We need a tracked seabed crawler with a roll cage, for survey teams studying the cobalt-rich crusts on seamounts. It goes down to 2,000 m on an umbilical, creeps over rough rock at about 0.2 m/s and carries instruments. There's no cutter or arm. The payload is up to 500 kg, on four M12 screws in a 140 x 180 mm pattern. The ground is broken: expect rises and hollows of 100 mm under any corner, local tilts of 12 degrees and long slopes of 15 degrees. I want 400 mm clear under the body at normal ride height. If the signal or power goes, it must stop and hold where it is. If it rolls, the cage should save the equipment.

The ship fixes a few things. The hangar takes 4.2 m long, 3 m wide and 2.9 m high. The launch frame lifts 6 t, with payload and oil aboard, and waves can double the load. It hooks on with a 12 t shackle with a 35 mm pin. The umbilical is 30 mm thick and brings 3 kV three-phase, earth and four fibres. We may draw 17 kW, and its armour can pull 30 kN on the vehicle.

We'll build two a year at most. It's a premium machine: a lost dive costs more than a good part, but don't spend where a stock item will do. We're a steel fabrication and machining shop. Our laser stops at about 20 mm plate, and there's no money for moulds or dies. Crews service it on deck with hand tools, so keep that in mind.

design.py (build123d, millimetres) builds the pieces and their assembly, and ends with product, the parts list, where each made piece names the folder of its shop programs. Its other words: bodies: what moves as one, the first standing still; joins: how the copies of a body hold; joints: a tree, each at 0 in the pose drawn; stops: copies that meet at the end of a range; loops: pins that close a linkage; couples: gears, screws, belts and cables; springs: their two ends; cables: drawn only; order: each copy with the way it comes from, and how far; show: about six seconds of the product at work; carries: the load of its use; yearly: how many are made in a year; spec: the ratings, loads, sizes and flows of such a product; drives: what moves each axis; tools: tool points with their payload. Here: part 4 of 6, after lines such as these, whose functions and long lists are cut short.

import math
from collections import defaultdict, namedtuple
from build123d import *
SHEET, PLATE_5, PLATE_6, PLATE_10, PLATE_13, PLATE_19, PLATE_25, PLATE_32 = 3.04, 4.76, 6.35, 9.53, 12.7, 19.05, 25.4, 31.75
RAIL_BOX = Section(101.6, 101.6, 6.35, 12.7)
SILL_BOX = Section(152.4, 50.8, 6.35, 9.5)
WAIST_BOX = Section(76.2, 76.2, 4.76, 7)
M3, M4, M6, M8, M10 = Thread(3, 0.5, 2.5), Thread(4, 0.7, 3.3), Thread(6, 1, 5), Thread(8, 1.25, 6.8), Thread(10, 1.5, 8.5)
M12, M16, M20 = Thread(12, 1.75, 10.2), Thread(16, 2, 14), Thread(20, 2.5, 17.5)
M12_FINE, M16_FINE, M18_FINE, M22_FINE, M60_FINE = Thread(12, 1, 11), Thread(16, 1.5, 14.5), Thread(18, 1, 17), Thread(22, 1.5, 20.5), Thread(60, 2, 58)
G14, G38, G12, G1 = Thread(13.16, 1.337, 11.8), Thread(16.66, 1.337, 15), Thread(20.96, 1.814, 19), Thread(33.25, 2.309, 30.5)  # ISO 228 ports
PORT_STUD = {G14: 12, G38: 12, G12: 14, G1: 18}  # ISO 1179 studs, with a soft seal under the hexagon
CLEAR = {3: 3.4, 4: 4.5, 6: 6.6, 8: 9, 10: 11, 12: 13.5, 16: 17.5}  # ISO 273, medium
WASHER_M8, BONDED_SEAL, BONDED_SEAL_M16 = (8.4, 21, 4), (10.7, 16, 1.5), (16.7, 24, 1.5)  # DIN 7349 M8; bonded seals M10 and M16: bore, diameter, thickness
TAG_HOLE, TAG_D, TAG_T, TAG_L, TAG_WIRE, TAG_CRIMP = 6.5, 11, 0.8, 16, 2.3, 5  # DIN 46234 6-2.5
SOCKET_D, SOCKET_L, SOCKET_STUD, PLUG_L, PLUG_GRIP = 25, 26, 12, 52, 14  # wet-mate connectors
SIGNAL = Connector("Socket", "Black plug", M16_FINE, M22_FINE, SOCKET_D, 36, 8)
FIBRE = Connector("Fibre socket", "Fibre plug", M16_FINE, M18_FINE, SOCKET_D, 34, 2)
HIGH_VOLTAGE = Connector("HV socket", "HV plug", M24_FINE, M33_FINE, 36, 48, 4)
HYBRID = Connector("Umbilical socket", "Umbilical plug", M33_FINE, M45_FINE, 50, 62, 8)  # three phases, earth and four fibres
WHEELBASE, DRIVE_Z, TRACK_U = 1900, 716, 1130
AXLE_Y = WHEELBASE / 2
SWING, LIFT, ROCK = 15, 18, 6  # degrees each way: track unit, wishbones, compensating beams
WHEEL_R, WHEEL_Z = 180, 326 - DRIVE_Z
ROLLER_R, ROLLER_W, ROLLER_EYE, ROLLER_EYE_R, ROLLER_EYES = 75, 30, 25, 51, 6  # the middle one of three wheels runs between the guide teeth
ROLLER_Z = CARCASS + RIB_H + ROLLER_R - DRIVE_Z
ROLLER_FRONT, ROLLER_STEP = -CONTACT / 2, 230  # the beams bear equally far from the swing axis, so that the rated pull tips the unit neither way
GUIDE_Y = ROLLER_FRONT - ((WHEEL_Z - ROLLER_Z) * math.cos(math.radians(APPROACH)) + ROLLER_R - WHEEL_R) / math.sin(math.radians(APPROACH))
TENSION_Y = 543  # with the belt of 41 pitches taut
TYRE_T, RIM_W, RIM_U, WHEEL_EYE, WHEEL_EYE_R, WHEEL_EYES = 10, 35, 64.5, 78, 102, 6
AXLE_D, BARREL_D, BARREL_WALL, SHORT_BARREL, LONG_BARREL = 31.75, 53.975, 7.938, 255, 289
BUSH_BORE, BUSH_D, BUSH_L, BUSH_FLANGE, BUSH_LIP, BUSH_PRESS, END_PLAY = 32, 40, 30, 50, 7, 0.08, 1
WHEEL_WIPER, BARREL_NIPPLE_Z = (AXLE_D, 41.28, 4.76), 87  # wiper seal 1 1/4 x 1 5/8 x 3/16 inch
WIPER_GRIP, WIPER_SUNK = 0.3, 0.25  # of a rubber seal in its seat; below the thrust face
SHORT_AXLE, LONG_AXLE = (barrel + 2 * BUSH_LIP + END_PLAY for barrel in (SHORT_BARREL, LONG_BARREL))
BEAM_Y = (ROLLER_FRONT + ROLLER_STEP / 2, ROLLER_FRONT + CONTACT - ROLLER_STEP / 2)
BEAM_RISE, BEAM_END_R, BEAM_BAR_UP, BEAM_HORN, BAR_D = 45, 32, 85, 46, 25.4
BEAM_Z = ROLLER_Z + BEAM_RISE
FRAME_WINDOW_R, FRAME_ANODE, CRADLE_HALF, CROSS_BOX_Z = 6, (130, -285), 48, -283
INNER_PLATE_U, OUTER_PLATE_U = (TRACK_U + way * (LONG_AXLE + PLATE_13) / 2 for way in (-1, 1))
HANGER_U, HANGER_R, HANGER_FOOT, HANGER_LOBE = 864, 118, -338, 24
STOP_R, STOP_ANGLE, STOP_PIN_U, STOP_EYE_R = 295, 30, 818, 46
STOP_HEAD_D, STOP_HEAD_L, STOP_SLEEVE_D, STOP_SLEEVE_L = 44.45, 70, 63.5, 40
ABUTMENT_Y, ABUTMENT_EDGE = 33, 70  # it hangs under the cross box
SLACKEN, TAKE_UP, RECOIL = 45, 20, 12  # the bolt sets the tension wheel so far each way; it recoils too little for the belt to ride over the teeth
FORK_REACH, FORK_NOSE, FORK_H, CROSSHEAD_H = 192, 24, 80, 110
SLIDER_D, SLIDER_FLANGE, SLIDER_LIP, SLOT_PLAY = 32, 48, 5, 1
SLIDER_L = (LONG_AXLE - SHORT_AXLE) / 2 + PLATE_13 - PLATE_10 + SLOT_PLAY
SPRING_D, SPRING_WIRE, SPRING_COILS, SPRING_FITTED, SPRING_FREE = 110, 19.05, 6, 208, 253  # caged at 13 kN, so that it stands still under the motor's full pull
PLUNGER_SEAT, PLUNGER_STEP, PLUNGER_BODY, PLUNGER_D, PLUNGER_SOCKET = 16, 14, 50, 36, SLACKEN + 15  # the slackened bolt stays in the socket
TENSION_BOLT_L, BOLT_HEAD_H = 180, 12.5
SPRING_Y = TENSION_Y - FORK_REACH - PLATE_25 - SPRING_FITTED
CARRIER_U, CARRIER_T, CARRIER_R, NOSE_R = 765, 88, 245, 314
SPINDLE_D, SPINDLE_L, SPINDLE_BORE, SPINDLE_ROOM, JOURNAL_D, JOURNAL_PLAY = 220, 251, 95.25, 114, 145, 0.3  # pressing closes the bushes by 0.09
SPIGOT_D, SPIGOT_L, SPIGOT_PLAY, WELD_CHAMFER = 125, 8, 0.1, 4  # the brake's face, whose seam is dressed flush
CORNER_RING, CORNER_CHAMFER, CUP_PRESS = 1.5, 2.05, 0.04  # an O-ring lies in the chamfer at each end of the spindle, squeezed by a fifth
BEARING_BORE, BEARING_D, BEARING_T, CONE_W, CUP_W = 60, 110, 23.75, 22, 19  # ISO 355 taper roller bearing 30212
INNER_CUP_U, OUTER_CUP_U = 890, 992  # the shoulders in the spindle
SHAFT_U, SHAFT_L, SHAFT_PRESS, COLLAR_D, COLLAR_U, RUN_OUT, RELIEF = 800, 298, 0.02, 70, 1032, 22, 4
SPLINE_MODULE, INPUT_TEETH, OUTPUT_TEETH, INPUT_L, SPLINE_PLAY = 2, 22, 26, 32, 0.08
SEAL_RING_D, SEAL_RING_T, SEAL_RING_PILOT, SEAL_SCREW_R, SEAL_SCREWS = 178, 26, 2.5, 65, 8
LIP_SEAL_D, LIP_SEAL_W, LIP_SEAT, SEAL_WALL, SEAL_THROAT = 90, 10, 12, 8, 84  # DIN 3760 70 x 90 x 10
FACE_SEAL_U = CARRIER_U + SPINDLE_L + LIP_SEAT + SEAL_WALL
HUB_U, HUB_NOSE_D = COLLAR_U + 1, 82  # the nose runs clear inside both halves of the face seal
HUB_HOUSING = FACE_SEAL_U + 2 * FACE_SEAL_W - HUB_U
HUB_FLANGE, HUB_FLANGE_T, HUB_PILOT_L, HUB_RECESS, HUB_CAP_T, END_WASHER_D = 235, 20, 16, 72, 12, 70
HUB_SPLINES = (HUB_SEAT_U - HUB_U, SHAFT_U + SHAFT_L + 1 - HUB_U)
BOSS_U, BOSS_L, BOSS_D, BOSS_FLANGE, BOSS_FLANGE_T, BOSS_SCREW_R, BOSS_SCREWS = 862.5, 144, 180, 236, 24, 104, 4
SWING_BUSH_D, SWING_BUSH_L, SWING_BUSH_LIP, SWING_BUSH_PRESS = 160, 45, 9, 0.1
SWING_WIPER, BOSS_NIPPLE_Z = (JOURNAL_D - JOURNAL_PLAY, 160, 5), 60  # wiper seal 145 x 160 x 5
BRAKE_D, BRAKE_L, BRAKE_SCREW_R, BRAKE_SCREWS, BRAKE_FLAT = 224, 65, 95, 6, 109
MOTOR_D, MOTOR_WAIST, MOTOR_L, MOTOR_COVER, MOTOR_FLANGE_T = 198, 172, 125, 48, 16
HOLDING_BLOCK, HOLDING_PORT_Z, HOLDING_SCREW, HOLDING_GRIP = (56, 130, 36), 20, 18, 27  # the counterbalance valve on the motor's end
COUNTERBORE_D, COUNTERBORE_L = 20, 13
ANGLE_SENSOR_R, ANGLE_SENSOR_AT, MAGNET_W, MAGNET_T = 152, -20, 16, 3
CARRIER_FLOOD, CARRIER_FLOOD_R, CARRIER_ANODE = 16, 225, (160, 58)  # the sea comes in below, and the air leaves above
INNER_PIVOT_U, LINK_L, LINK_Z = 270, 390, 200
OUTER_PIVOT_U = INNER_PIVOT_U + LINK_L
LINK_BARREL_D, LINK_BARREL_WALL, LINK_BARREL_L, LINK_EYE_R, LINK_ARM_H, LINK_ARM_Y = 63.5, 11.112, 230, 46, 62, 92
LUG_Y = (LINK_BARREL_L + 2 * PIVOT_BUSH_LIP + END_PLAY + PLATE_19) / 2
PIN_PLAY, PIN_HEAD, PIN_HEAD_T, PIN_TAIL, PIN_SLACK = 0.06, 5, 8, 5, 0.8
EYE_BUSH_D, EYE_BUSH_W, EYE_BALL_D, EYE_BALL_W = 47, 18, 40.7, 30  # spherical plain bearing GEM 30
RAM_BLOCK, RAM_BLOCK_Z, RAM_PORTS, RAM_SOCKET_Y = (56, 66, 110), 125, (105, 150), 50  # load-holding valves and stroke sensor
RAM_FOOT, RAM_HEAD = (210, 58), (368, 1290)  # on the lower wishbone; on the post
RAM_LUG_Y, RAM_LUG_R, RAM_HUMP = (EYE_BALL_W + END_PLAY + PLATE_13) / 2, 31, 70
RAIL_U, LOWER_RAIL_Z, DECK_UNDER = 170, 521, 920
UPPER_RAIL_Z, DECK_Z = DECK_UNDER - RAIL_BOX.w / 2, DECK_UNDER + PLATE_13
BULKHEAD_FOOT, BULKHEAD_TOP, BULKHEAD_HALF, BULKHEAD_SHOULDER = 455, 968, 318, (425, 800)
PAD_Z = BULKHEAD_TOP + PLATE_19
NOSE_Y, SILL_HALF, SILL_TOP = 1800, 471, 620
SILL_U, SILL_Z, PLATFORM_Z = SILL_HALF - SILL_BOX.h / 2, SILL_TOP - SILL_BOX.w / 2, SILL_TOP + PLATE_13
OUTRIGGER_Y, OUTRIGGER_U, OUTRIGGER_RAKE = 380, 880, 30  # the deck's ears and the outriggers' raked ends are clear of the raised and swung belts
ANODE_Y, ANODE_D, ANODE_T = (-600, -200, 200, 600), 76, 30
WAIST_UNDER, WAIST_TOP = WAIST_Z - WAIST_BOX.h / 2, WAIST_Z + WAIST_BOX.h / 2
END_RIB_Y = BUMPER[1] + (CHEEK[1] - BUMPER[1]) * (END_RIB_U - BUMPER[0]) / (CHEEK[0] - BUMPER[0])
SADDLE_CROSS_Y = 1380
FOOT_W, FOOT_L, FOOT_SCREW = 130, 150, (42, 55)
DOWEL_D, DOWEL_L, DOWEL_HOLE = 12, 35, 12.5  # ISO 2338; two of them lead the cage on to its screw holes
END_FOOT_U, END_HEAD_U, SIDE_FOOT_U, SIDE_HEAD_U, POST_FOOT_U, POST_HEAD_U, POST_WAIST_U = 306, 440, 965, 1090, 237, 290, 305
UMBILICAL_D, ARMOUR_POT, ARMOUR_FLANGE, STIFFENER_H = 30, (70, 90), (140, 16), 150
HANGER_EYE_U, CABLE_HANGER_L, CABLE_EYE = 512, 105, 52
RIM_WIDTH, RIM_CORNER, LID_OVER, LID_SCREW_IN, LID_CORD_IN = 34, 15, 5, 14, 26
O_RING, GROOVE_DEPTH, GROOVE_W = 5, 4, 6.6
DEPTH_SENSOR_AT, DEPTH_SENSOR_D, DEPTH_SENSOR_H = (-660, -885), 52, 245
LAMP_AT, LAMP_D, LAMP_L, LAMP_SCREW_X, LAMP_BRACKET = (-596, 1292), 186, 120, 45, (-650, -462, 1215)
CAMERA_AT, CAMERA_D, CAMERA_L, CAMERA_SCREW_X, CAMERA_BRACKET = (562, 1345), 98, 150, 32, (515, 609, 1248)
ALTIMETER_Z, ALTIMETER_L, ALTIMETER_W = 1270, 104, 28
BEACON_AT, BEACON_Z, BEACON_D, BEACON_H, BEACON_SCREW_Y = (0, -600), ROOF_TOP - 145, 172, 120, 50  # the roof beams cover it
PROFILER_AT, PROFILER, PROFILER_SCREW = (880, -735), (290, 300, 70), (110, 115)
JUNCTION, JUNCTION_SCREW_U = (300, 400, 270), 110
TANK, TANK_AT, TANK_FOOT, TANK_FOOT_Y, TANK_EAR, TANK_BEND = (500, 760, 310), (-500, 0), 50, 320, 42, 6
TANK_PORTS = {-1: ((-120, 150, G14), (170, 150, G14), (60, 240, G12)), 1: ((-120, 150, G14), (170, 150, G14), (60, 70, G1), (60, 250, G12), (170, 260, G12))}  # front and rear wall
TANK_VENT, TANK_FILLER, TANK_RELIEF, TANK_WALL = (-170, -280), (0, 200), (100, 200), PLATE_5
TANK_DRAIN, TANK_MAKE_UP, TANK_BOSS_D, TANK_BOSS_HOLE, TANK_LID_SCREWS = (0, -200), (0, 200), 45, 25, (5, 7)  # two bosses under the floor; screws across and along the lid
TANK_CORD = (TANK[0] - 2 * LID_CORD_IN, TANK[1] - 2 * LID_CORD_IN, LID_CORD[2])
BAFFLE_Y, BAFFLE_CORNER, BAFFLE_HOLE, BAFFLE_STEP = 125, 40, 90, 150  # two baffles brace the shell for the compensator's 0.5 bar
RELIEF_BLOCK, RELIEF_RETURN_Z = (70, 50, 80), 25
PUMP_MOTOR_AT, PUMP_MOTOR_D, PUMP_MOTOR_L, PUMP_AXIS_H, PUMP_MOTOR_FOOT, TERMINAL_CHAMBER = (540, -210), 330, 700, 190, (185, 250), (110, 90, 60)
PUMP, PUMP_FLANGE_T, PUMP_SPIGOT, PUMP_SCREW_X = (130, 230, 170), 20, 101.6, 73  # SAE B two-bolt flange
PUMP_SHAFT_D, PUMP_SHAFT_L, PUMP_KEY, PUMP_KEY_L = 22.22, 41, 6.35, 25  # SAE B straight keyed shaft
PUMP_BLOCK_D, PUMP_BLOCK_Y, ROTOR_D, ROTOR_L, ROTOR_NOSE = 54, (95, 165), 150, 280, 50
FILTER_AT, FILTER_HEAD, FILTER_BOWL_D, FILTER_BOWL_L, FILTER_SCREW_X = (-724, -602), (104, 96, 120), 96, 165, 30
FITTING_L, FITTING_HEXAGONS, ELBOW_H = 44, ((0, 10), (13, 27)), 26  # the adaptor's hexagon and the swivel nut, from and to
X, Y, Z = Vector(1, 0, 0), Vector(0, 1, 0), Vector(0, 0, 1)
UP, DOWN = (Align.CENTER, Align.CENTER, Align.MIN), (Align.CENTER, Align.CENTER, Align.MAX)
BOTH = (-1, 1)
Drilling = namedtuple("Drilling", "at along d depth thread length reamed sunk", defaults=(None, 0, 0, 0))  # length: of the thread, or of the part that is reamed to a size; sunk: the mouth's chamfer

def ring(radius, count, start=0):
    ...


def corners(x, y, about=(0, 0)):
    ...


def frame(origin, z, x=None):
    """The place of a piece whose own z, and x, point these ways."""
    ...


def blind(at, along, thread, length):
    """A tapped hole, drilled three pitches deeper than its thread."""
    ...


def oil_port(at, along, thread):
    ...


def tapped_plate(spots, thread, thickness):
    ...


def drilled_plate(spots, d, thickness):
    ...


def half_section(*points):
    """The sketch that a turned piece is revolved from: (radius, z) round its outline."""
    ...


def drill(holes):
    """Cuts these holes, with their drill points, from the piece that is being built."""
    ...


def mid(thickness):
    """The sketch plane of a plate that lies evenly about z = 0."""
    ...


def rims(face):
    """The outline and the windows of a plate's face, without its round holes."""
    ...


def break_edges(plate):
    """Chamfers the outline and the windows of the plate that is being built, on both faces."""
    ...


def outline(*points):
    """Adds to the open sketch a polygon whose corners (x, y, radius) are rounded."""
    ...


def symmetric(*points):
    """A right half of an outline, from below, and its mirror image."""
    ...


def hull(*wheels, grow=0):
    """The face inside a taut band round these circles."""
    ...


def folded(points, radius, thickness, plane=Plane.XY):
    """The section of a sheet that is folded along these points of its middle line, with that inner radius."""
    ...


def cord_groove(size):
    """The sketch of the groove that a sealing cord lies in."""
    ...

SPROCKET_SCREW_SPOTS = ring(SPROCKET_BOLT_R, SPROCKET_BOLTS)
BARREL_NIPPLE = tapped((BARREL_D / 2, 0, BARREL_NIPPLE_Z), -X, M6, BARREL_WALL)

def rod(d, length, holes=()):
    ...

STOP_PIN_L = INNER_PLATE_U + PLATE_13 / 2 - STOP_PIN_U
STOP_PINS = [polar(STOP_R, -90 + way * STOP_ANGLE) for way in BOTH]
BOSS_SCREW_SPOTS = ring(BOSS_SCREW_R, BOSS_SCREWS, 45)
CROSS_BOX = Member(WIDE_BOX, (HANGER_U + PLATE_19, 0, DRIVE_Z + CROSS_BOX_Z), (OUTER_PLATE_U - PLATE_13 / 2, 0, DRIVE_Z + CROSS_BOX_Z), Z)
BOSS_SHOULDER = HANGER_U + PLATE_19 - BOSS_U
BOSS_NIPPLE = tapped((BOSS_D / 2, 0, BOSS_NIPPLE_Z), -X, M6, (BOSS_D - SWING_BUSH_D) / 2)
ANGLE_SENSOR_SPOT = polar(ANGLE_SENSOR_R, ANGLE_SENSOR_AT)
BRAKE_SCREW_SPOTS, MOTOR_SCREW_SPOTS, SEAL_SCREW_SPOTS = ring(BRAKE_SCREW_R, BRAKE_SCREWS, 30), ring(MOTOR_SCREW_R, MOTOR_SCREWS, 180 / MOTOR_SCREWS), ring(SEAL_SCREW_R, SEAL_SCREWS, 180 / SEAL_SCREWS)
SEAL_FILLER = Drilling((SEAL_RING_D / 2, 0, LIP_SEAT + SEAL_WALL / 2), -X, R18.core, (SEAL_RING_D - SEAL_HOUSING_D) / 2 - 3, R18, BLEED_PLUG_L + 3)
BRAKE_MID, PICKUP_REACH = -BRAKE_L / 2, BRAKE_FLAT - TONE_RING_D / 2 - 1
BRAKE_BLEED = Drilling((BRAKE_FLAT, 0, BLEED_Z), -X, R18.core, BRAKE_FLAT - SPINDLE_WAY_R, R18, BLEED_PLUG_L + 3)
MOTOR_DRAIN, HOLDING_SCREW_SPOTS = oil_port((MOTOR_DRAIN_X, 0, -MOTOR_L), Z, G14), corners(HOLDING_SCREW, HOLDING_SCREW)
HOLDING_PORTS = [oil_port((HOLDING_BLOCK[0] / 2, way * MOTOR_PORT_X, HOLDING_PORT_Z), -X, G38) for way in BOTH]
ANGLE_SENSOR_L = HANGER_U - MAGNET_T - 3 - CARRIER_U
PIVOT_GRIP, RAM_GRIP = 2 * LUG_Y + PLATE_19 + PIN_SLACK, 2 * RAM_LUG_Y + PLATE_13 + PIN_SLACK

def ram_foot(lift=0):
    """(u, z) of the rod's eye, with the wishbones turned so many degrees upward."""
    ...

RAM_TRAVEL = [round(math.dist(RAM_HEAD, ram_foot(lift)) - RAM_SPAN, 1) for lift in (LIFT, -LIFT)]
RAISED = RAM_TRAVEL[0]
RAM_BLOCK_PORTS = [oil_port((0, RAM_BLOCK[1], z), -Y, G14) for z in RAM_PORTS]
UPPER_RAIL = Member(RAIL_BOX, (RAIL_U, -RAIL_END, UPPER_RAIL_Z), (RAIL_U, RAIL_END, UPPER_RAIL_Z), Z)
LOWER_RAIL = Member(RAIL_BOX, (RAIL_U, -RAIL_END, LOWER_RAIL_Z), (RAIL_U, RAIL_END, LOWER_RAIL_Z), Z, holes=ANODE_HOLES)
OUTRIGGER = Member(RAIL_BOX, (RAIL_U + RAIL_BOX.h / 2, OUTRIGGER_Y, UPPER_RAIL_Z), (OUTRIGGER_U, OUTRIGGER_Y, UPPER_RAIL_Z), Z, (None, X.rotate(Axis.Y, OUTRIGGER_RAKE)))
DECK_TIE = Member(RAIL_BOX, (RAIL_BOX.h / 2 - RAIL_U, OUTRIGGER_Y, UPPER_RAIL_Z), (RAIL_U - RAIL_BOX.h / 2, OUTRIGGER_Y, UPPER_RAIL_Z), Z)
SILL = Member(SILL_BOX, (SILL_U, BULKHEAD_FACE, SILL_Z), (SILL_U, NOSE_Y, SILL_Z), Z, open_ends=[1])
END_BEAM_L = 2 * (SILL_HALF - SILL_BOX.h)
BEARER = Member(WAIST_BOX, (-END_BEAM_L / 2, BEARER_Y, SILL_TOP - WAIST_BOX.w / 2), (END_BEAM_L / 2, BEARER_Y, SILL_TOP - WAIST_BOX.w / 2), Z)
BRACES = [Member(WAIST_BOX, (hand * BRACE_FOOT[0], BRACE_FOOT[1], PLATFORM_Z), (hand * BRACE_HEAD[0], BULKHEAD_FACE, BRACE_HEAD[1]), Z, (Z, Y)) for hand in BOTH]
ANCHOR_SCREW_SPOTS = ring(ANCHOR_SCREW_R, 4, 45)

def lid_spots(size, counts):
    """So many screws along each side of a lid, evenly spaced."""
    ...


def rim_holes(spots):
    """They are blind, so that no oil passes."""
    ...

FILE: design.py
TANK_LID_SPOTS = lid_spots(TANK, TANK_LID_SCREWS)
TANK_TOP_HOLES = tapped_plate([TANK_FILLER, TANK_VENT], G12, PLATE_10) + tapped_plate([TANK_RELIEF], G14, PLATE_10) + drilled_plate(TANK_LID_SPOTS, CLEAR[8], PLATE_10)
TANK_RIM_HOLES, TANK_BOSS_HOLES = rim_holes(TANK_LID_SPOTS), tapped_plate([(0, 0)], G12, PLATE_13)


def tank_end_holes(end):
    return [hole for x, z, thread in TANK_PORTS[end] for hole in tapped_plate([(x, z)], thread, PLATE_10)]


def make_tank_shell():
    side, floor = (TANK[0] - TANK_WALL) / 2, TANK_WALL / 2
    with BuildPart() as shell:
        extrude(folded([(-side, TANK[2]), (-side, floor), (side, floor), (side, TANK[2])], TANK_BEND, TANK_WALL, Plane.XZ.offset(TANK[1] / 2)), TANK[1], dir=Y)
        drill([Drilling((x, y, 0), Z, TANK_BOSS_HOLE, TANK_WALL + 1) for x, y in (TANK_DRAIN, TANK_MAKE_UP)])
    return shell.part


def make_tank_boss():
    return rod(TANK_BOSS_D, PLATE_13, TANK_BOSS_HOLES)


def make_tank_baffle():
    side = TANK[0] / 2 - TANK_WALL
    with BuildPart() as plate:
        with BuildSketch(mid(TANK_WALL)):
            outline(*symmetric((side - BAFFLE_CORNER, TANK_WALL), (side, TANK_WALL + BAFFLE_CORNER), (side, TANK[2] - 10)))
            with Locations((0, TANK[2] / 2)):
                with GridLocations(BAFFLE_STEP, 0, 3, 1):
                    Circle(BAFFLE_HOLE / 2, mode=Mode.SUBTRACT)
        extrude(amount=TANK_WALL)
    return plate.part


def tank_end(end):
    side = TANK[0] / 2 - TANK_WALL
    with BuildPart() as plate:
        with BuildSketch(mid(PLATE_10)):
            outline(*symmetric((side, TANK_WALL, TANK_BEND + 1), (side, TANK[2])))
        extrude(amount=PLATE_10)
        drill(tank_end_holes(end))
    return plate.part


def make_tank_front():
    return tank_end(-1)


def make_tank_back():
    return tank_end(1)


def make_tank_rim():
    with BuildPart() as rim:
        with BuildSketch(mid(PLATE_19)):
            Rectangle(*TANK[:2])
            RectangleRounded(TANK[0] - 2 * RIM_WIDTH, TANK[1] - 2 * RIM_WIDTH, RIM_CORNER, mode=Mode.SUBTRACT)
        extrude(amount=PLATE_19)
        drill(TANK_RIM_HOLES)
    return rim.part


def tank_top_blank():
    with BuildPart() as plate:
        with BuildSketch(mid(PLATE_10)):
            RectangleRounded(TANK[0] + 2 * LID_OVER, TANK[1] + 2 * LID_OVER, LID_OVER)
        extrude(amount=PLATE_10)
        break_edges(plate)
        drill(TANK_TOP_HOLES)
    return plate.part


def make_tank_top():
    with BuildPart() as lid:
        add(tank_top_blank())
        extrude(mid(PLATE_10) * cord_groove(TANK_CORD), GROOVE_DEPTH, dir=Z, mode=Mode.SUBTRACT)
    return lid.part


def make_tank_foot():
    with BuildPart() as plate:
        with BuildSketch(mid(PLATE_13)):
            RectangleRounded(TANK[0] + 2 * TANK_EAR, TANK_FOOT, 10)
            with GridLocations(TANK[0] + TANK_EAR, 0, 2, 1):
                Circle(CLEAR[12] / 2, mode=Mode.SUBTRACT)
        extrude(amount=PLATE_13)
    return plate.part


PUMP_MOTOR_SOCKET = Vector(0, PUMP_MOTOR_L / 2 - 160, PUMP_AXIS_H + PUMP_MOTOR_D / 2 + 30)
PUMP_MOTOR_OIL = PUMP_MOTOR_SOCKET - (TERMINAL_CHAMBER[0] / 2, 0, 22)
PUMP_MOTOR_HOLES = [*[blind((way * PUMP_SCREW_X, PUMP_MOTOR_L / 2, PUMP_AXIS_H), -Y, M12, 24) for way in BOTH], blind(PUMP_MOTOR_SOCKET, -Z, HIGH_VOLTAGE.stud, 15), oil_port(PUMP_MOTOR_OIL, X, G12)]


def make_pump_motor():
    r, end, nose, room, core = PUMP_MOTOR_D / 2, PUMP_MOTOR_L / 2, ROTOR_NOSE / 2 + 0.05, ROTOR_D / 2 + 1, ROTOR_L / 2 + 0.2
    axis = frame((0, 0, PUMP_AXIS_H), Y)
    with BuildPart() as can:
        revolve(half_section((0, -end), (r - 40, -end), (r, 20 - end), (r, 50 - end), (r - 12, 50 - end), (r - 12, end - 110), (r, end - 110), (r, end - 80), (r - 60, end), (PUMP_SPIGOT / 2 + CORNER_CHAMFER, end),
                             (PUMP_SPIGOT / 2, end - CORNER_CHAMFER), (PUMP_SPIGOT / 2, end - 12), (nose, end - 12), (nose, core), (room, core), (room, -core), (0, -core)), Axis.Z)
    with BuildPart() as motor:  # it stands on z = 0
        add(axis * can.part)
        with Locations(*[(0, way * PUMP_MOTOR_FOOT[1] - 30 * (way > 0), 0) for way in BOTH]):
            Box(0.6 * PUMP_MOTOR_D, 50, PUMP_AXIS_H - 60, align=UP)
        with Locations(*[(0, way * PUMP_MOTOR_FOOT[1] - 15 * (way > 0), 0) for way in BOTH]):
            Box(2 * PUMP_MOTOR_FOOT[0] + 50, 90, 18, align=UP)
        with Locations(PUMP_MOTOR_SOCKET):
            Box(*TERMINAL_CHAMBER, align=DOWN)
        drill([*PUMP_MOTOR_HOLES, *[Drilling((x, y, 18), -Z, CLEAR[12], 19) for x, y in corners(*PUMP_MOTOR_FOOT)]])
    return motor.part


def keyed_section(play):
    with BuildSketch() as section:
        Circle((PUMP_SHAFT_D + play) / 2)
        with Locations((PUMP_SHAFT_D / 2, 0)):
            Rectangle(PUMP_KEY + play, PUMP_KEY + play)
    return section.sketch


def make_pump_motor_rotor():
    nose, r, back, front = ROTOR_NOSE / 2, ROTOR_D / 2, (-PUMP_MOTOR_L - ROTOR_L) / 2, (ROTOR_L - PUMP_MOTOR_L) / 2
    with BuildPart() as rotor:  # the pump's flange lies on z = 0
        revolve(half_section((0, back), (r, back), (r, front), (nose, front), (nose, -13), (0, -13)), Axis.Z)
        with BuildSketch():
            add(keyed_section(SPLINE_PLAY))
        extrude(amount=-PUMP_SHAFT_L - 3, mode=Mode.SUBTRACT)
    return rotor.part


def make_pump_shaft():
    r, block, (near, far) = PUMP_SHAFT_D / 2, PUMP_BLOCK_D / 2, PUMP_BLOCK_Y
    with BuildPart() as shaft:
        revolve(half_section((0, -PUMP_SHAFT_L), (r, -PUMP_SHAFT_L), (r, near), (block, near), (block, far), (0, far)), Axis.Z)
        with BuildSketch(Plane.XY.offset(-PUMP_SHAFT_L)):
            add(keyed_section(0))
        extrude(amount=PUMP_KEY_L)
    return shaft.part


PUMP_PORTS = [oil_port((-PUMP[0] / 2, PUMP[1] - 45, 0), X, G1), oil_port((-PUMP[0] / 2, PUMP[1] - 115, 0), X, G12), oil_port((0, PUMP[1] - 80, PUMP[2] / 2), -Z, G12)]  # suction, pressure, case drain
RELIEF_PORTS = [oil_port((0, 0, RELIEF_BLOCK[2]), -Z, G12), oil_port((RELIEF_BLOCK[0] / 2, 0, RELIEF_RETURN_Z), -X, G12)]  # onward, to the tank


def make_relief_valve():
    with BuildPart() as valve:  # its stud goes into the pump's pressure port
        Box(*RELIEF_BLOCK, align=UP)
        Cylinder(G12.d / 2, PORT_STUD[G12], align=DOWN)
        with BuildSketch(Plane.YZ.offset(-RELIEF_BLOCK[0] / 2)):
            with Locations((0, RELIEF_RETURN_Z)):
                RegularPolygon(12, 6, major_radius=False)
        extrude(amount=-35)  # the cap over its setting screw
        drill(RELIEF_PORTS)
    return valve.part


def make_pump():
    near, far = PUMP_BLOCK_Y
    with BuildPart() as pump:  # its flange bears on y = 0
        with BuildSketch(Plane.XZ):
            add(hull((PUMP_SCREW_X, 0, 17), (0, 0, PUMP_SPIGOT / 2 + 8), (-PUMP_SCREW_X, 0, 17)))
            mirror(about=Plane.XZ)
        extrude(amount=-PUMP_FLANGE_T)
        with Locations(frame((0, 0, 0), Y)):
            Cylinder(PUMP_SPIGOT / 2, PUMP[1] / 2, align=UP)
            Cylinder((PUMP_SPIGOT - SPIGOT_PLAY) / 2, 10, align=DOWN)
        with BuildSketch(Plane.XZ.offset(-PUMP[1])):
            RectangleRounded(PUMP[0], PUMP[2], 25)
        extrude(amount=PUMP[1] - 85)
        with Locations(frame((0, near - 0.2, 0), Y)):
            Cylinder(PUMP_BLOCK_D / 2 + 1, far - near + 0.4, align=UP, mode=Mode.SUBTRACT)
            Cylinder(PUMP_SHAFT_D / 2 + 0.05, PUMP[1], align=DOWN, mode=Mode.SUBTRACT)
        drill(PUMP_PORTS + [Drilling((way * PUMP_SCREW_X, 0, 0), Y, CLEAR[12], PUMP_FLANGE_T + 1) for way in BOTH])
    return pump.part


FILTER_HOLES = [Drilling((FILTER_HEAD[0] / 2, 0, FILTER_HEAD[2] / 2), -X, M60_FINE.core, 14, M60_FINE, 13), *[blind((way * FILTER_SCREW_X, 0, 0), Z, M10, 20) for way in BOTH], *[oil_port((way * 26, 0, FILTER_HEAD[2]), -Z, G12) for way in BOTH]]


def make_filter_head():
    with BuildPart() as head:
        Box(*FILTER_HEAD, align=UP)
        chamfer(head.edges().filter_by(Axis.X), 8)
        drill(FILTER_HOLES)
    return head.part


def make_filter_bowl():
    with BuildPart() as bowl:
        Cylinder(FILTER_BOWL_D / 2, FILTER_BOWL_L - 14, align=UP)
        fillet(bowl.edges().sort_by(Axis.Z)[-1], 18)
        with BuildSketch():
            RegularPolygon(15, 6, major_radius=False)
        extrude(amount=FILTER_BOWL_L)
        Cylinder(M60_FINE.d / 2, 10, align=DOWN)
    return bowl.part


# ================================================================ termination box and sensors
JUNCTION_Y = (OUTRIGGER_Y + AXLE_Y) / 2
JUNCTION_CONNECTORS = (FIBRE, HIGH_VOLTAGE, HIGH_VOLTAGE, HYBRID)  # control bottle, pump motor, transformer, umbilical
JUNCTION_SOCKETS = [*[blind((x, -JUNCTION[1] / 2, JUNCTION[2] / 2), Y, kind.stud, 15) for x, kind in zip((-80, 0, 80), JUNCTION_CONNECTORS)],
                    blind((-JUNCTION[0] / 3, -JUNCTION[1] / 4, JUNCTION[2] + 20), -Z, HYBRID.stud, 15)]
JUNCTION_OIL = oil_port((-40, -JUNCTION[1] / 2, 60), Y, G12)


def make_termination_box():
    feet = AXLE_Y - JUNCTION_Y
    with BuildPart() as box:
        Box(*JUNCTION, align=UP)
        fillet(box.edges().filter_by(Axis.Z), 16)
        with BuildSketch(Plane.XY.offset(JUNCTION[2])):
            RectangleRounded(JUNCTION[0] + 24, JUNCTION[1] + 24, 24)
        extrude(amount=20)
        Box(JUNCTION[0] - 30, 2 * feet + 44, 8, align=UP)
        drill([*JUNCTION_SOCKETS, JUNCTION_OIL, *[Drilling((x, y, 8), -Z, CLEAR[8], 9) for x, y in corners(JUNCTION_SCREW_U, feet)]])
    return box.part


def make_armour_termination():
    bore, (pot, depth), (flange, t) = UMBILICAL_D / 2, ARMOUR_POT, ARMOUR_FLANGE
    with BuildPart() as part:  # its flange stands on z = 0; the armour wires are cast into the pot below, and the bend stiffener stands above
        revolve(half_section((bore, -depth), (pot / 2 - 3, -depth), (pot / 2, 3 - depth), (pot / 2, 0), (flange / 2, 0), (flange / 2, t), (pot / 2, t), (bore + 4, STIFFENER_H), (bore, STIFFENER_H)), Axis.Z)
        drill([Drilling((x, y, t), -Z, CLEAR[12], t + 1) for x, y in ANCHOR_SCREW_SPOTS])
    return part.part


def back_holes(x):
    return [blind((way * x, 0, 0), Z, M8, 21) for way in BOTH]


def make_lamp():
    r = LAMP_D / 2
    with BuildPart() as lamp:  # its back stands on z = 0
        revolve(half_section((0, 0), (r - 25, 0), (r - 8, 40), (r - 8, LAMP_L - 24), (r, LAMP_L - 24), (r, LAMP_L - 4), (r - 4, LAMP_L), (r - 16, LAMP_L), (r - 20, LAMP_L - 12), (0, LAMP_L - 12)), Axis.Z)
        with Locations(*[(x, y, LAMP_L - 12) for x, y in [(0, 0), *ring(48, 7)]]):
            Cone(6, 18, 14, align=DOWN, mode=Mode.SUBTRACT)  # reflectors
        with Locations(*[(x, y, LAMP_L) for x, y in ring(r - 10, 8)]):
            Hole(3.5, 4)
        Cylinder(M22_FINE.d / 2, SOCKET_L, align=DOWN)
        drill(back_holes(LAMP_SCREW_X))
    return lamp.part


def make_camera():
    r = CAMERA_D / 2
    with BuildPart() as camera:
        revolve(half_section((0, 0), (r - 4, 0), (r - 4, CAMERA_L - 30), (r, CAMERA_L - 30), (r, CAMERA_L), (r - 10, CAMERA_L), (r - 16, CAMERA_L - 10), (0, CAMERA_L - 6)), Axis.Z)
        Cylinder(M22_FINE.d / 2, SOCKET_L, align=DOWN)
        drill(back_holes(CAMERA_SCREW_X))
    return camera.part


def make_altimeter():
    with BuildPart() as part:
        Box(ALTIMETER_L, ALTIMETER_W, ALTIMETER_W, align=UP)
        chamfer(part.edges().filter_by(Axis.X), 4)
        with Locations(frame((ALTIMETER_L / 2, 0, ALTIMETER_W / 2), X)):
            Cylinder(M22_FINE.d / 2, PLUG_GRIP, align=UP)
        drill(back_holes(CAMERA_SCREW_X))
    return part.part


DEPTH_SOCKET = (DEPTH_SENSOR_D / 2, 0, DEPTH_SENSOR_H - 24)


def make_depth_sensor():
    with BuildPart() as sensor:
        Cylinder(DEPTH_SENSOR_D / 2, DEPTH_SENSOR_H, align=UP)
        chamfer(sensor.edges().filter_by(GeomType.CIRCLE), 3)
        Cylinder(M16_FINE.d / 2, SOCKET_STUD, align=DOWN)
        with Locations(frame(DEPTH_SOCKET, X)):
            Cylinder(M22_FINE.d / 2, 2 * PLUG_GRIP)
    return sensor.part


def make_beacon():
    with BuildPart() as beacon:
        Cylinder(BEACON_D / 2, BEACON_H, align=UP)
        fillet(beacon.edges().sort_by(Axis.Z)[-1], BEACON_D / 2 - 12)
        Cylinder(18, BEACON_H + 14, align=UP)
        Cylinder(M22_FINE.d / 2, SOCKET_L, align=DOWN)
        drill(back_holes(BEACON_SCREW_Y))
    return beacon.part


PROFILER_SOCKET = Vector(0, PROFILER[1] / 2, PROFILER[2] / 2)
PROFILER_HOLES = [blind((x, y, 0), Z, M10, 24) for x, y in corners(*PROFILER_SCREW)]


def make_profiler():
    with BuildPart() as profiler:
        Box(*PROFILER, align=UP)
        fillet(profiler.edges().filter_by(Axis.Z), 20)
        with Locations(frame(PROFILER_SOCKET, Y)):
            Cylinder(M22_FINE.d / 2, PLUG_GRIP, align=UP)
        drill(PROFILER_HOLES)
    return profiler.part


def make_cable_hanger():
    with BuildPart() as hanger:  # its collar bears on z = 0
        Cylinder(M8.d / 2, 12, align=DOWN)
        Cylinder(9, CABLE_HANGER_L - CABLE_EYE / 2 - 3, align=UP)
        with Locations(frame((0, 0, CABLE_HANGER_L), X)):
            Torus(CABLE_EYE / 2 + 6, 6)
    return hanger.part


# ================================================================ where the pieces go, and in what order
PLACES, BODIES = defaultdict(list), defaultdict(list, chassis=[])
JOINS, JOINTS, LOOPS, STOPS, COUPLES, SPRINGS, DRIVES, CABLES = ([] for _ in range(8))
End = namedtuple("End", "body at way")  # where a hose or cable leaves a fitting or plug


def xyz(vector):
    return [round(value, 4) + 0 for value in Vector(vector)]


def way_of(place, local=Z):
    return (place * Pos(local)).position - place.position


def copies(name, piece):
    return [place * piece for place in PLACES[name]]


def join(how, copy, *others):
    JOINS.extend([copy, other, how] for other in others)


def hinge(name, on, at, axis, **more):
    JOINTS.append({"name": name, "type": "hinge", "on": on, "moves": name, "at": xyz(at), "axis": xyz(axis), **more})


class Stage:
    """The steps that build one group. A piece comes along its own z, along the way given, or by a path of several moves."""

    def __init__(self, name, body="chassis"):
        self.name, self.body, self.steps = name, body, []

    def step(self, names, way, travel):
        if not self.steps:
            self.steps.append({"put": names})
        elif isinstance(way, list):
            self.steps.append({"put": names, "path": [xyz(move) for move in way]})
        else:
            self.steps.append({"put": names, "from": xyz(way.normalized()), "travel": travel})

    def copy(self, name, place, body=None):
        PLACES[name].append(place)
        BODIES[body or self.body].append(f"{name}-{len(PLACES[name])}")
        return f"{name}-{len(PLACES[name])}"

    def put(self, name, place, way=None, travel=300, body=None, **joined):
        copy = self.copy(name, place, body)
        self.step([copy], way or way_of(place), travel)
        for how, others in joined.items():
            join(how, copy, *others)
        return copy

    def put_all(self, name, places, travel=100, body=None, way=None):
        """Copies that don't touch each other; those that come the same way share a step."""
        names, steps = [self.copy(name, place, body) for place in places], defaultdict(list)
        for copy, place in zip(names, places):
            steps[tuple(xyz(way or way_of(place)))].append(copy)
        for direction, put in steps.items():
            self.step(put, Vector(direction), travel)
        return names

    def unit(self, parts, way, travel=300):
        """The parts (name, place, body) of one bought unit."""
        names = [self.copy(*part) for part in parts]
        self.step(names, way, travel)
        return names

    def screws(self, d, length, places, body=None, then=()):
        """Stainless screws, set with medium thread locker. Then: the further moves, outward, of those that can't come straight in."""
        name = f"Screw M{d}x{length}"
        if then:
            self.step([self.copy(name, place, body) for place in places], [way_of(places[0]) * (length + 5), *then], None)
        else:
            self.put_all(name, places, length + 5, body)

    def fit(self, group, way=None, travel=300):
        first = not self.steps
        self.step(["@" + group.name], way, travel)
        self.steps.insert(0 if first else -1, {"group": group.name, "steps": group.steps})

    def fitting(self, thread, place, elbow=False, body=None):
        self.put(f"{'Elbow' if elbow else 'Fitting'} {PORT_NAMES[thread]}", place, travel=PORT_STUD[thread] + 5, body=body)
        mouth = place * (frame((FITTING_L, 0, ELBOW_H / 2), X) if elbow else Pos(0, 0, FITTING_L))
        return End(body or self.body, mouth.position, way_of(mouth))

    def plug(self, tip, name=SIGNAL.plug, body=None):
        """Screws a plug on the socket that ends at this place."""
        self.put(name, tip * Pos(0, 0, -PLUG_GRIP), travel=PLUG_GRIP + 5, body=body)
        return End(body or self.body, (tip * Pos(0, 0, PLUG_L - PLUG_GRIP)).position, way_of(tip))

    def sockets(self, places, kind=SIGNAL):
        self.put_all(kind.socket, places, SOCKET_STUD + 5)
        return [place * Pos(0, 0, SOCKET_L) for place in places]

    def connect(self, place, kind=SIGNAL):
        """A socket and its plug."""
        return self.plug(*self.sockets([place], kind), kind.plug)

    def anodes(self, *places):
        """Each on a face that is masked from the coat."""
        self.put_all("Anode", places, 40)
        self.screws(10, 25, [place * Pos(0, 0, ANODE_T / 2) for place in places])

    def sealed_bush(self, kind, place, tube):
        """Presses a bush into a tube, and a wiper into the bush's flange."""
        lip, wiper = (BUSH_LIP, WHEEL_WIPER) if kind == "Wheel" else (SWING_BUSH_LIP, SWING_WIPER)
        bush = self.put(kind + " bush", place, travel=60, press=[tube])
        self.put(kind + " wiper", place * Pos(0, 0, lip - wiper[2] - WIPER_SUNK), travel=20, press=[bush])

    def face_seal(self, name, place, housing):
        """One half of a metal face seal."""
        iron, rubber = self.unit([(name, place), ("Face seal rubber", place)], way_of(place), 40)
        join("press", rubber, iron, housing)

    def earth(self, place):
        """A ring terminal under a screw of its own, on bare metal."""
        self.put("Earth tag", place, travel=20)
        self.screws(6, 10, [place * Pos(0, 0, TAG_T)])
        return End(self.body, (place * Pos(TAG_L, 0, TAG_WIRE / 2 + TAG_T)).position, way_of(place, X))


PORT_NAMES = {G14: "G14", G38: "G38", G12: "G12", G1: "G1"}


def on(place, spots, z=0, way=Z):
    """Places at these spots of a piece."""
    return [place * frame((x, y, z), way) for x, y in spots]


def front_view(y, x=0, z=0):
    """The place of a plate that is drawn as seen from the front."""
    return frame((x, y, z), -Y, X)

# ---------------------------------------------------------------- chassis
def weld_chassis(build):
    inner = [build.put("Inner bulkhead", front_view(end * (AXLE_Y - LUG_Y)), Z) for end in BOTH]
    upper = {side: build.put("Upper rail", UPPER_RAIL.place(side, side), Y, 2 * AXLE_Y + 200, weld=inner) for side in BOTH}
    lower = [build.put("Lower rail", LOWER_RAIL.place(side, side), Y, 2 * AXLE_Y + 200, weld=inner) for side in BOTH]
    under_deck, pads = list(upper.values()), {}
    for end, bulkhead in zip(BOTH, inner):
        face = build.put("End bulkhead", front_view(end * (AXLE_Y + LUG_Y)), Y * end, weld=[*upper.values(), *lower])
        pads[end] = build.put("Post pad", Pos(0, end * AXLE_Y, PAD_Z - PLATE_19 / 2), weld=[bulkhead, face])
        under_deck.append(build.put("Deck tie", DECK_TIE.place(1, end), Z, weld=upper.values()))
        under_deck += [build.put("Outrigger", OUTRIGGER.place(side, end), X * side, weld=[upper[side]]) for side in BOTH]
        sills = [build.put("Sill", SILL.place(side, end), Y * end, weld=[face]) for side in BOTH]
        bearer = build.put("Platform bearer", BEARER.place(1, end), Z, weld=sills)
        beam = build.put("End beam", frame((end * END_BEAM_L / 2, end * (NOSE_Y - SILL_BOX.h), SILL_Z), X * -end, Z), Y * end, weld=sills)
        top = build.put("Rear platform" if end > 0 else "Front platform", Pos(0, 0, SILL_TOP + PLATE_13 / 2), weld=[*sills, bearer, beam])
        for name, brace in zip(("Left brace", "Right brace"), BRACES):
            build.put(name, brace.place(end, end), Z + Y * end, weld=[top, face])
    build.put("Deck", Pos(0, 0, DECK_Z - PLATE_13 / 2), weld=under_deck)
    anodes = []
    for side, rail in zip(BOTH, lower):
        for y in ANODE_Y:
            anodes.append(frame((side * (RAIL_U + RAIL_BOX.h / 2 + PLATE_13), y, LOWER_RAIL_Z), X * side))
            build.put("Anode pad", anodes[-1] * Pos(0, 0, -PLATE_13 / 2), weld=[rail])
    build.anodes(*anodes)
    for end, bulkhead in zip(BOTH, inner):
        build.put("Hose comb", front_view(end * (AXLE_Y - LUG_Y)), Y * -end, 100, glue=[bulkhead])
        build.put("Dowel", Pos(POST_FOOT_U, end * AXLE_Y + FOOT_SCREW[1], BULKHEAD_TOP), travel=DOWEL_L, press=[pads[end]])


# ---------------------------------------------------------------- a corner
class Corner:
    """One of the four corners. Its places are (u, y, z) about the drive axis."""

    def __init__(self, name, side, end):
        self.name, self.side, self.end, self.out = name, side, end, X * side
        self.carrier, self.track, self.drive = (f"{name} {body}" for body in ("motor plate", "swing", "drive"))

    def at(self, u, y=0, z=0):
        return Vector(self.side * u, self.end * AXLE_Y + y, DRIVE_Z + z)

    def turned(self, u, y=0, z=0, way=1):
        return frame(self.at(u, y, z), self.out * way, Z)

    def side_view(self, u, y=0, z=0):
        return frame(self.at(u, y, z), X, Y)

    def front_view(self, u, y, z, up=1):
        return frame(self.at(u, y, z), self.out.cross(Z * up), self.out)

    def pair(self, reach, y, z):
        """Two places that face away from the middle of the belt."""
        return [self.turned(TRACK_U + way * reach, y, z, way) for way in BOTH]

    def bush_and_axle(self, group, tube, length, y, z, on_body):
        """Presses two bushes into a barrel, and pushes its axle through; the room between them is pumped full of grease."""
        for place in self.pair(length / 2, y, z):
            group.sealed_bush("Wheel", place, tube)
        group.put("Grease nipple", self.turned(TRACK_U, y, z) * frame(BARREL_NIPPLE.at, X), travel=15)
        group.put("Long axle" if length == LONG_BARREL else "Short axle", self.turned(TRACK_U, y, z), travel=LONG_AXLE + 10, body=on_body)

    def wheel(self, name, length, y, on_body):
        group = Stage(f"{self.name} {name}", f"{self.name} {name}")
        tube = group.put("Long barrel" if length == LONG_BARREL else "Short barrel", self.turned(TRACK_U, y, WHEEL_Z))
        rims = []
        for place in self.pair(RIM_U, y, WHEEL_Z):
            disc = group.put("Wheel disc", place, travel=120, weld=[tube])
            rims.append(group.put("Wheel rim", place, travel=120, weld=[disc]))
        tyres = [group.put("Tyre", place, travel=120, glue=[rim]) for place, rim in zip(self.pair(RIM_U, y, WHEEL_Z), rims)]
        self.bush_and_axle(group, tube, length, y, WHEEL_Z, on_body)
        hinge(group.body, on_body, self.at(TRACK_U, y, WHEEL_Z), X)
        self.wheels.append((group.body, tyres))
        return group

    def roller(self, number, y, beam):
        group = Stage(f"{self.name} roller {number}", f"{self.name} roller {number}")
        tube = group.put("Short barrel", self.turned(TRACK_U, y, ROLLER_Z))
        group.put("Roller wheel", self.turned(TRACK_U, y, ROLLER_Z), travel=SHORT_BARREL, weld=[tube])  # it guides the belt
        wheels = [group.put("Roller wheel", place, travel=60, weld=[tube]) for place in self.pair((SHORT_BARREL - ROLLER_W) / 2, y, ROLLER_Z)]
        self.bush_and_axle(group, tube, SHORT_BARREL, y, ROLLER_Z, beam.body)
        hinge(group.body, beam.body, self.at(TRACK_U, y, ROLLER_Z), X)
        self.wheels.append((group.body, wheels))
        beam.fit(group, -Z)
        beam.screws(16, 35, self.pair(SHORT_AXLE / 2 + PLATE_10, y, ROLLER_Z))

    def beam(self, number, stop):
        y = BEAM_Y[number - 1]
        group = Stage(f"{self.name} beam {number}", f"{self.name} beam {number}")
        tube = group.put("Long barrel", self.turned(TRACK_U, y, BEAM_Z))
        plates = [group.put("Beam plate", self.side_view(TRACK_U + way * (SHORT_AXLE + PLATE_10) / 2, y, BEAM_Z), self.out * way, 40, weld=[tube]) for way in BOTH]
        self.bush_and_axle(group, tube, LONG_BARREL, y, BEAM_Z, self.track)
        hinge(group.body, self.track, self.at(TRACK_U, y, BEAM_Z), X, range=[-ROCK, ROCK], holds_by="load")
        STOPS.extend({"joint": group.body, "at": way * ROCK, "between": [plates[0], stop]} for way in BOTH)
        for roller, way in zip((2 * number - 1, 2 * number), BOTH):
            self.roller(roller, y + way * ROLLER_STEP / 2, group)
        return group

    def tensioner(self, unit):
        """The bolt sets the belt's sag and is locked by its nut; the caged spring gives only when a stone gets into the belt."""
        slide, axis = f"{self.name} tensioner", lambda y, way: frame(self.at(TRACK_U, y, WHEEL_Z), Y * way, Z)
        bolt, fork, back = Stage(self.name + " tension bolt", self.track), Stage(self.name + " recoil unit", slide), TENSION_Y - FORK_REACH
        bolt.put("Tension bolt", axis(SPRING_Y - PLUNGER_SEAT + PLUNGER_SOCKET - TENSION_BOLT_L, -1))
        bolt.put("Nut M20", axis(ABUTMENT_Y - PLATE_19 / 2, -1), Y, TENSION_BOLT_L)
        unit.fit(bolt, -Y, TENSION_BOLT_L)
        head = fork.put("Crosshead", frame(self.at(TRACK_U, back - PLATE_25 / 2, WHEEL_Z), -Y, X))
        for way in BOTH:
            fork.put("Fork arm", self.side_view(TRACK_U + way * (SHORT_AXLE + PLATE_10) / 2, TENSION_Y, WHEEL_Z), self.out * way, 40, weld=[head])
        spring = fork.put("Tension spring", axis(SPRING_Y, 1), -Y, body=self.track)
        plunger = fork.put("Spring plunger", axis(SPRING_Y, 1), -Y, body=self.track)  # in a press, until the washer is screwed on
        washer = fork.put("End washer", axis(back + PLATE_10 / 2, 1), body=self.track)
        fork.screws(16, 35, [axis(back + PLATE_10, 1)], self.track)
        unit.fit(fork, Y, 600)
        JOINTS.append({"name": slide, "type": "slide", "on": self.track, "moves": slide, "at": xyz(self.at(TRACK_U, TENSION_Y, WHEEL_Z)), "axis": xyz(Y), "range": [-RECOIL, 0]})
        unit.fit(self.wheel("tension wheel", SHORT_BARREL, TENSION_Y, slide), Y)
        reach = SHORT_AXLE / 2 + PLATE_10 + SLIDER_L
        unit.put_all("Slider", self.pair(reach, TENSION_Y, WHEEL_Z), 40, slide)
        unit.screws(16, 60, self.pair(reach + SLIDER_LIP, TENSION_Y, WHEEL_Z), slide)
        STOPS.extend({"joint": slide, "at": end, "between": [head, stop]} for end, stop in ((-RECOIL, plunger), (0, washer)))
        SPRINGS.append({"copy": spring, "from": [self.track, xyz(self.at(TRACK_U, SPRING_Y, WHEEL_Z))], "to": [slide, xyz(self.at(TRACK_U, SPRING_Y + SPRING_FITTED, WHEEL_Z))]})

    def track_unit(self, nose):
        unit, self.wheels = Stage(self.name + " track frame", self.track), []
        hinge(self.track, self.carrier, self.at(TRACK_U), X, range=[-SWING, SWING], holds_by="load", after={f"{self.name} height": RAISED})
        inner = unit.put("Inner side plate", self.side_view(INNER_PLATE_U))
        box = unit.put("Cross box", Pos(0, self.end * AXLE_Y) * CROSS_BOX.place(self.side), self.out, weld=[inner])
        outer = unit.put("Outer side plate", self.side_view(OUTER_PLATE_U), self.out, weld=[box])
        hanger = unit.put("Hanger plate", self.side_view(HANGER_U + PLATE_19 / 2), -self.out, weld=[box])
        unit.put("Abutment", frame(self.at(TRACK_U, ABUTMENT_Y, WHEEL_Z), -Y, X), -Z, weld=[inner, outer, box])
        bars = [unit.put("Beam stop", self.turned(TRACK_U, y, BEAM_Z + BEAM_BAR_UP), travel=LONG_AXLE + 40, weld=[inner, outer]) for y in BEAM_Y]
        for (y, z), way in zip(STOP_PINS, BOTH):
            pin = unit.put("Stop pin", self.turned(STOP_PIN_U + STOP_PIN_L / 2, y, z, -1), travel=STOP_PIN_L, weld=[hanger, inner])
            sleeve = unit.put("Stop sleeve", self.turned(STOP_PIN_U + 2 + STOP_SLEEVE_L / 2, y, z, -1), travel=60, glue=[pin])
            STOPS.append({"joint": self.track, "at": -way * SWING, "between": [sleeve, nose]})
        unit.put("Swing magnet", self.side_view(HANGER_U - MAGNET_T / 2) * Rot(0, 0, ANGLE_SENSOR_AT) * Pos(0, 0, -MAGNET_T / 2), -self.out, glue=[hanger])
        boss = Stage(self.name + " swing boss", self.track)
        sleeve = boss.put("Swing boss", self.turned(BOSS_U))
        for u, way in ((BOSS_U, -1), (BOSS_U + BOSS_L, 1)):
            boss.sealed_bush("Swing", self.turned(u, way=way), sleeve)
        boss.put("Grease nipple", self.turned(BOSS_U) * frame(BOSS_NIPPLE.at, X), travel=15)
        unit.fit(boss, [self.out * (BOSS_SHOULDER + SWING_BUSH_LIP + 5), Z * 300])
        unit.screws(12, 40, on(self.turned(BOSS_U), BOSS_SCREW_SPOTS, BOSS_SHOULDER + BOSS_FLANGE_T))
        self.tensioner(unit)
        unit.fit(self.wheel("guide wheel", LONG_BARREL, GUIDE_Y, self.track), -Y)
        unit.screws(16, 40, self.pair(LONG_AXLE / 2 + PLATE_13, GUIDE_Y, WHEEL_Z))
        for number, (y, bar) in enumerate(zip(BEAM_Y, bars), 1):
            unit.fit(self.beam(number, bar), -Z)
            unit.screws(16, 40, self.pair(LONG_AXLE / 2 + PLATE_13, y, BEAM_Z))
        unit.anodes(self.turned(OUTER_PLATE_U + PLATE_13 / 2, *FRAME_ANODE))
        return unit

    def motor_plate(self):
        """The welded plate with its bearings, shaft, brake and motor, and then the track on it."""
        group, brake, motor = Stage(self.name + " corner", self.carrier), self.turned(CARRIER_U), self.turned(CARRIER_U - BRAKE_L)
        spindle = group.put("Spindle", self.turned(CARRIER_U))
        inner = group.put("Inner disc", self.side_view(CARRIER_U + PLATE_13 / 2), -self.out, weld=[spindle])
        rim = group.put("Carrier rim", self.turned(CARRIER_U + CARRIER_T / 2), weld=[inner])
        nose = group.put("Outer disc", self.side_view(CARRIER_U + CARRIER_T - PLATE_13 / 2), self.out, weld=[spindle, rim])
        group.put("Nose pad", self.side_view(CARRIER_U + CARRIER_T - PLATE_13 - PLATE_19 / 2), -Z, weld=[nose, rim])
        for way, up in corners(1, 1):
            group.put("Carrier lug", self.front_view(OUTER_PIVOT_U, way * LUG_Y, up * LINK_Z, up), -self.out, weld=[inner])
        hinge(self.drive, self.carrier, self.at(TRACK_U), X)
        cones = []
        for u, way in ((INNER_CUP_U, -1), (OUTER_CUP_U, 1)):
            cup, cone = group.unit([("Bearing cup", self.turned(u, way=way)), ("Bearing cone", self.turned(u, way=way), self.drive)], self.out * way)
            join("press", cup, spindle)
            cones.append(cone)
        group.put("Drive shaft", self.turned(SHAFT_U), body=self.drive, press=cones)
        group.put("Lock nut", self.turned(INNER_CUP_U - BEARING_T, way=-1), body=self.drive)
        group.put("Brake O-ring", self.turned(CARRIER_U + 0.4 * CORNER_RING), -self.out, 100)  # brake and bearings run in the motor's case oil
        group.unit([("Brake case", brake), ("Brake rotor", brake, self.drive)], -self.out)
        group.screws(12, 70, on(brake, BRAKE_SCREW_SPOTS, COUNTERBORE_L - BRAKE_L, -Z))
        group.put("Bleed plug", brake * frame(BRAKE_BLEED.at, X), travel=20)
        group.put("Motor O-ring", motor * Pos(0, 0, 0.4 * CORNER_RING), -self.out, 40)
        pair = group.unit([("Motor case", motor), ("Motor shaft", motor, self.drive)], -self.out)
        group.screws(12, 130, on(motor, MOTOR_SCREW_SPOTS, COUNTERBORE_L - MOTOR_L, -Z))
        DRIVES.append({"joint": self.drive, "by": pair, "rated": 900, "peak": 1300, "speed": 57, "brake": True})
        valve = frame(self.at(CARRIER_U - BRAKE_L - MOTOR_L), -self.out, -Y)
        group.put("Counterbalance valve", valve, travel=40)
        group.screws(8, 40, on(valve, HOLDING_SCREW_SPOTS, HOLDING_GRIP))
        self.motor_ports = sorted((group.fitting(port.thread, valve * frame(port.at, X)) for port in HOLDING_PORTS), key=lambda end: -end.at.Z)
        self.drain = group.fitting(G14, frame((motor * Pos(MOTOR_DRAIN.at)).position, -self.out, Y * -self.end), True)
        group.anodes(self.turned(CARRIER_U, *CARRIER_ANODE, -1))
        self.release = group.fitting(G14, frame(self.at(CARRIER_U + BRAKE_MID, 0, BRAKE_FLAT), Z, -self.out), True)
        self.sensors = []
        for name, place, reach in (("Speed pickup", frame(self.at(CARRIER_U + BRAKE_MID, 0, -BRAKE_FLAT), -Z, Y), PICKUP_REACH), ("Angle sensor", self.turned(CARRIER_U, *ANGLE_SENSOR_SPOT, -1), ANGLE_SENSOR_L)):
            group.put(name, place, travel=reach + 5)
            self.sensors.append(group.plug(place * Pos(0, 0, SOCKET_L), "Red plug"))
        group.fit(self.track_unit(nose), self.out)
        self.final_drive(group)
        return group

    def final_drive(self, group):
        seals, hub = Stage(self.name + " seals", self.carrier), Stage(self.name + " hub", self.drive)
        holder = seals.put("Seal ring", self.turned(CARRIER_U + SPINDLE_L))
        seals.put("Spindle O-ring", self.turned(CARRIER_U + SPINDLE_L - 0.4 * CORNER_RING), -self.out, 40)
        # The lip points outward: case oil passes it to keep the face seal's room full and at the sea's pressure, and nothing comes back
        seals.put("Lip seal", self.turned(CARRIER_U + SPINDLE_L + LIP_SEAT - LIP_SEAL_W), -self.out, 40, press=[holder])
        seals.face_seal("Fixed face seal", self.turned(FACE_SEAL_U), holder)
        group.fit(seals, self.out)
        group.screws(6, 40, on(self.turned(CARRIER_U + SPINDLE_L), SEAL_SCREW_SPOTS, SEAL_RING_T))
        flange = hub.put("Sprocket hub", self.turned(HUB_U))
        hub.face_seal("Running face seal", self.turned(HUB_U + HUB_HOUSING, way=-1), flange)
        group.fit(hub, self.out)
        cap, floor = Stage(self.name + " hub cap", self.drive), self.turned(HUB_U + HUB_SPLINES[1])
        cap.put("Hub cap", floor)
        cap.put("Hub O-ring", floor * Pos(0, 0, HUB_CAP_T / 2), travel=20)
        group.fit(cap, self.out, 40)
        group.put("Bonded seal M16", floor * Pos(0, 0, HUB_CAP_T), travel=20, body=self.drive)
        group.screws(16, 40, [floor * Pos(0, 0, HUB_CAP_T + BONDED_SEAL_M16[2])], self.drive)
        group.put("Bleed plug", self.turned(CARRIER_U + SPINDLE_L) * frame(SEAL_FILLER.at, X), travel=20)
        sprocket = group.put("Sprocket", self.turned(TRACK_U), body=self.drive)
        group.screws(16, 50, on(self.turned(TRACK_U), SPROCKET_SCREW_SPOTS, PLATE_32 / 2), self.drive)
        belt = group.copy("Belt", self.side_view(TRACK_U), self.track)
        group.steps.append({"put": [belt], "in_place": "wound"})
        for body, wheels in self.wheels:
            COUPLES.append({"follows": body, "drive": self.drive, "between": [wheels[self.side > 0], sprocket], "belt": belt})

    def pin(self, build, name, u, z, body, way, path=None):
        grip, clip = (PIVOT_GRIP, "Circlip 40") if name == "Pivot pin" else (RAM_GRIP, "Circlip 30")
        head = frame(self.at(u, way * (grip - PIN_SLACK) / 2, z), Y * way, Z)
        build.put(name, head, path, round(grip + 12), body)
        build.put(clip, head * Pos(0, 0, -grip) * Rot(180, 0, 0), travel=20, body=body)

    def wishbone(self, build, level, z):
        group = Stage(f"{self.name} {level} wishbone", f"{self.name} {level} wishbone")
        arms = [group.put("Wishbone arm", self.front_view(INNER_PIVOT_U, -LINK_ARM_Y, z))]
        tubes = [group.put("Wishbone barrel", frame(self.at(u, 0, z), Y, Z), weld=arms) for u in (INNER_PIVOT_U, OUTER_PIVOT_U)]
        for way in BOTH if level == "lower" else ():
            arms.append(group.put("Wishbone rib", self.front_view(INNER_PIVOT_U, way * RAM_LUG_Y, z), Y, weld=tubes))
        arms.append(group.put("Wishbone arm", self.front_view(INNER_PIVOT_U, LINK_ARM_Y, z), Y, weld=tubes))
        group.put("Wishbone web", frame(self.at(INNER_PIVOT_U, 0, z - (LINK_ARM_H + PLATE_6) / 2), -Z, self.out), travel=60, weld=arms)
        for u, tube in zip((INNER_PIVOT_U, OUTER_PIVOT_U), tubes):
            for way in BOTH:
                group.put("Pivot bush", frame(self.at(u, way * LINK_BARREL_L / 2, z), Y * way, Z), travel=40, press=[tube])
        build.fit(group, self.out, 500)
        self.pin(build, "Pivot pin", INNER_PIVOT_U, z, "chassis", self.end)
        hinge(group.body, "chassis", self.at(INNER_PIVOT_U, 0, z), Y * -self.side)
        return group.body

    def hang(self, build):
        lower, upper = self.wishbone(build, "lower", -LINK_Z), self.wishbone(build, "upper", LINK_Z)
        hinge(self.carrier, lower, self.at(OUTER_PIVOT_U, 0, -LINK_Z), Y * -self.side)
        LOOPS.append({"between": [upper, self.carrier], "at": xyz(self.at(OUTER_PIVOT_U, 0, LINK_Z)), "axis": xyz(Y)})
        build.fit(self.motor_plate(), self.out, 400)
        for z in (-LINK_Z, LINK_Z):
            self.pin(build, "Pivot pin", OUTER_PIVOT_U, z, self.carrier, self.end)
        cylinder, rod = f"{self.name} cylinder", f"{self.name} height"
        head, foot = (self.at(u, 0, z - DRIVE_Z) for u, z in (RAM_HEAD, ram_foot()))
        self.ram = frame(head, foot - head, (foot - head).cross(Y))
        group = Stage(cylinder)
        pair = group.unit([("Cylinder barrel", self.ram, cylinder), ("Cylinder rod", self.ram, rod)], Z)
        for eye, body, part, pinned in zip((head, foot), (cylinder, rod), pair, ("chassis", lower)):
            race, _ball = group.unit([("Eye bush", frame(eye, Y, Z), body), ("Eye ball", frame(eye, Y, Z), pinned)], Y, EYE_BALL_W + 5)
            join("press", race, part)
        build.fit(group, head - foot, 500)
        self.pin(build, "Cylinder pin", ram_foot()[0], ram_foot()[1] - DRIVE_Z, lower, -self.end, [Y * (-400 * self.end), Z * -700])
        hinge(cylinder, "chassis", head, Y * -self.side)
        JOINTS.append({"name": rod, "type": "slide", "on": cylinder, "moves": rod, "at": xyz(head), "axis": xyz(way_of(self.ram)), "range": RAM_TRAVEL})
        LOOPS.append({"between": [rod, lower], "at": xyz(foot), "axis": xyz(Y)})
        STOPS.extend({"joint": rod, "at": end, "between": pair} for end in RAM_TRAVEL)
        DRIVES.append({"joint": rod, "by": pair, "rated": 38000, "peak": 56000, "speed": 20, "brake": True})  # its load-holding valves are the brake
        self.ram_ports = [build.fitting(G14, self.ram * frame(port.at, Y), body=cylinder) for port in RAM_BLOCK_PORTS]
        self.bus_in, self.bus_out = [build.plug(self.ram * frame((way * (RAM_BLOCK[0] / 2 + PLUG_GRIP), RAM_SOCKET_Y, RAM_BLOCK_Z), X * way), body=cylinder) for way in (self.side, -self.side)]


# ---------------------------------------------------------------- cage
FEET = [(side * u, end * y, z) for u, y, z in ((END_FOOT_U, END_RIB_Y, PLATFORM_Z), (SIDE_FOOT_U, OUTRIGGER_Y, DECK_Z), (POST_FOOT_U, AXLE_Y, PAD_Z)) for side, end in corners(1, 1)]
BRACKET_Y, SHELF_Z = -SADDLE_CROSS_Y - WAIST_BOX.w / 2 - PLATE_6, WAIST_TOP + PLATE_10
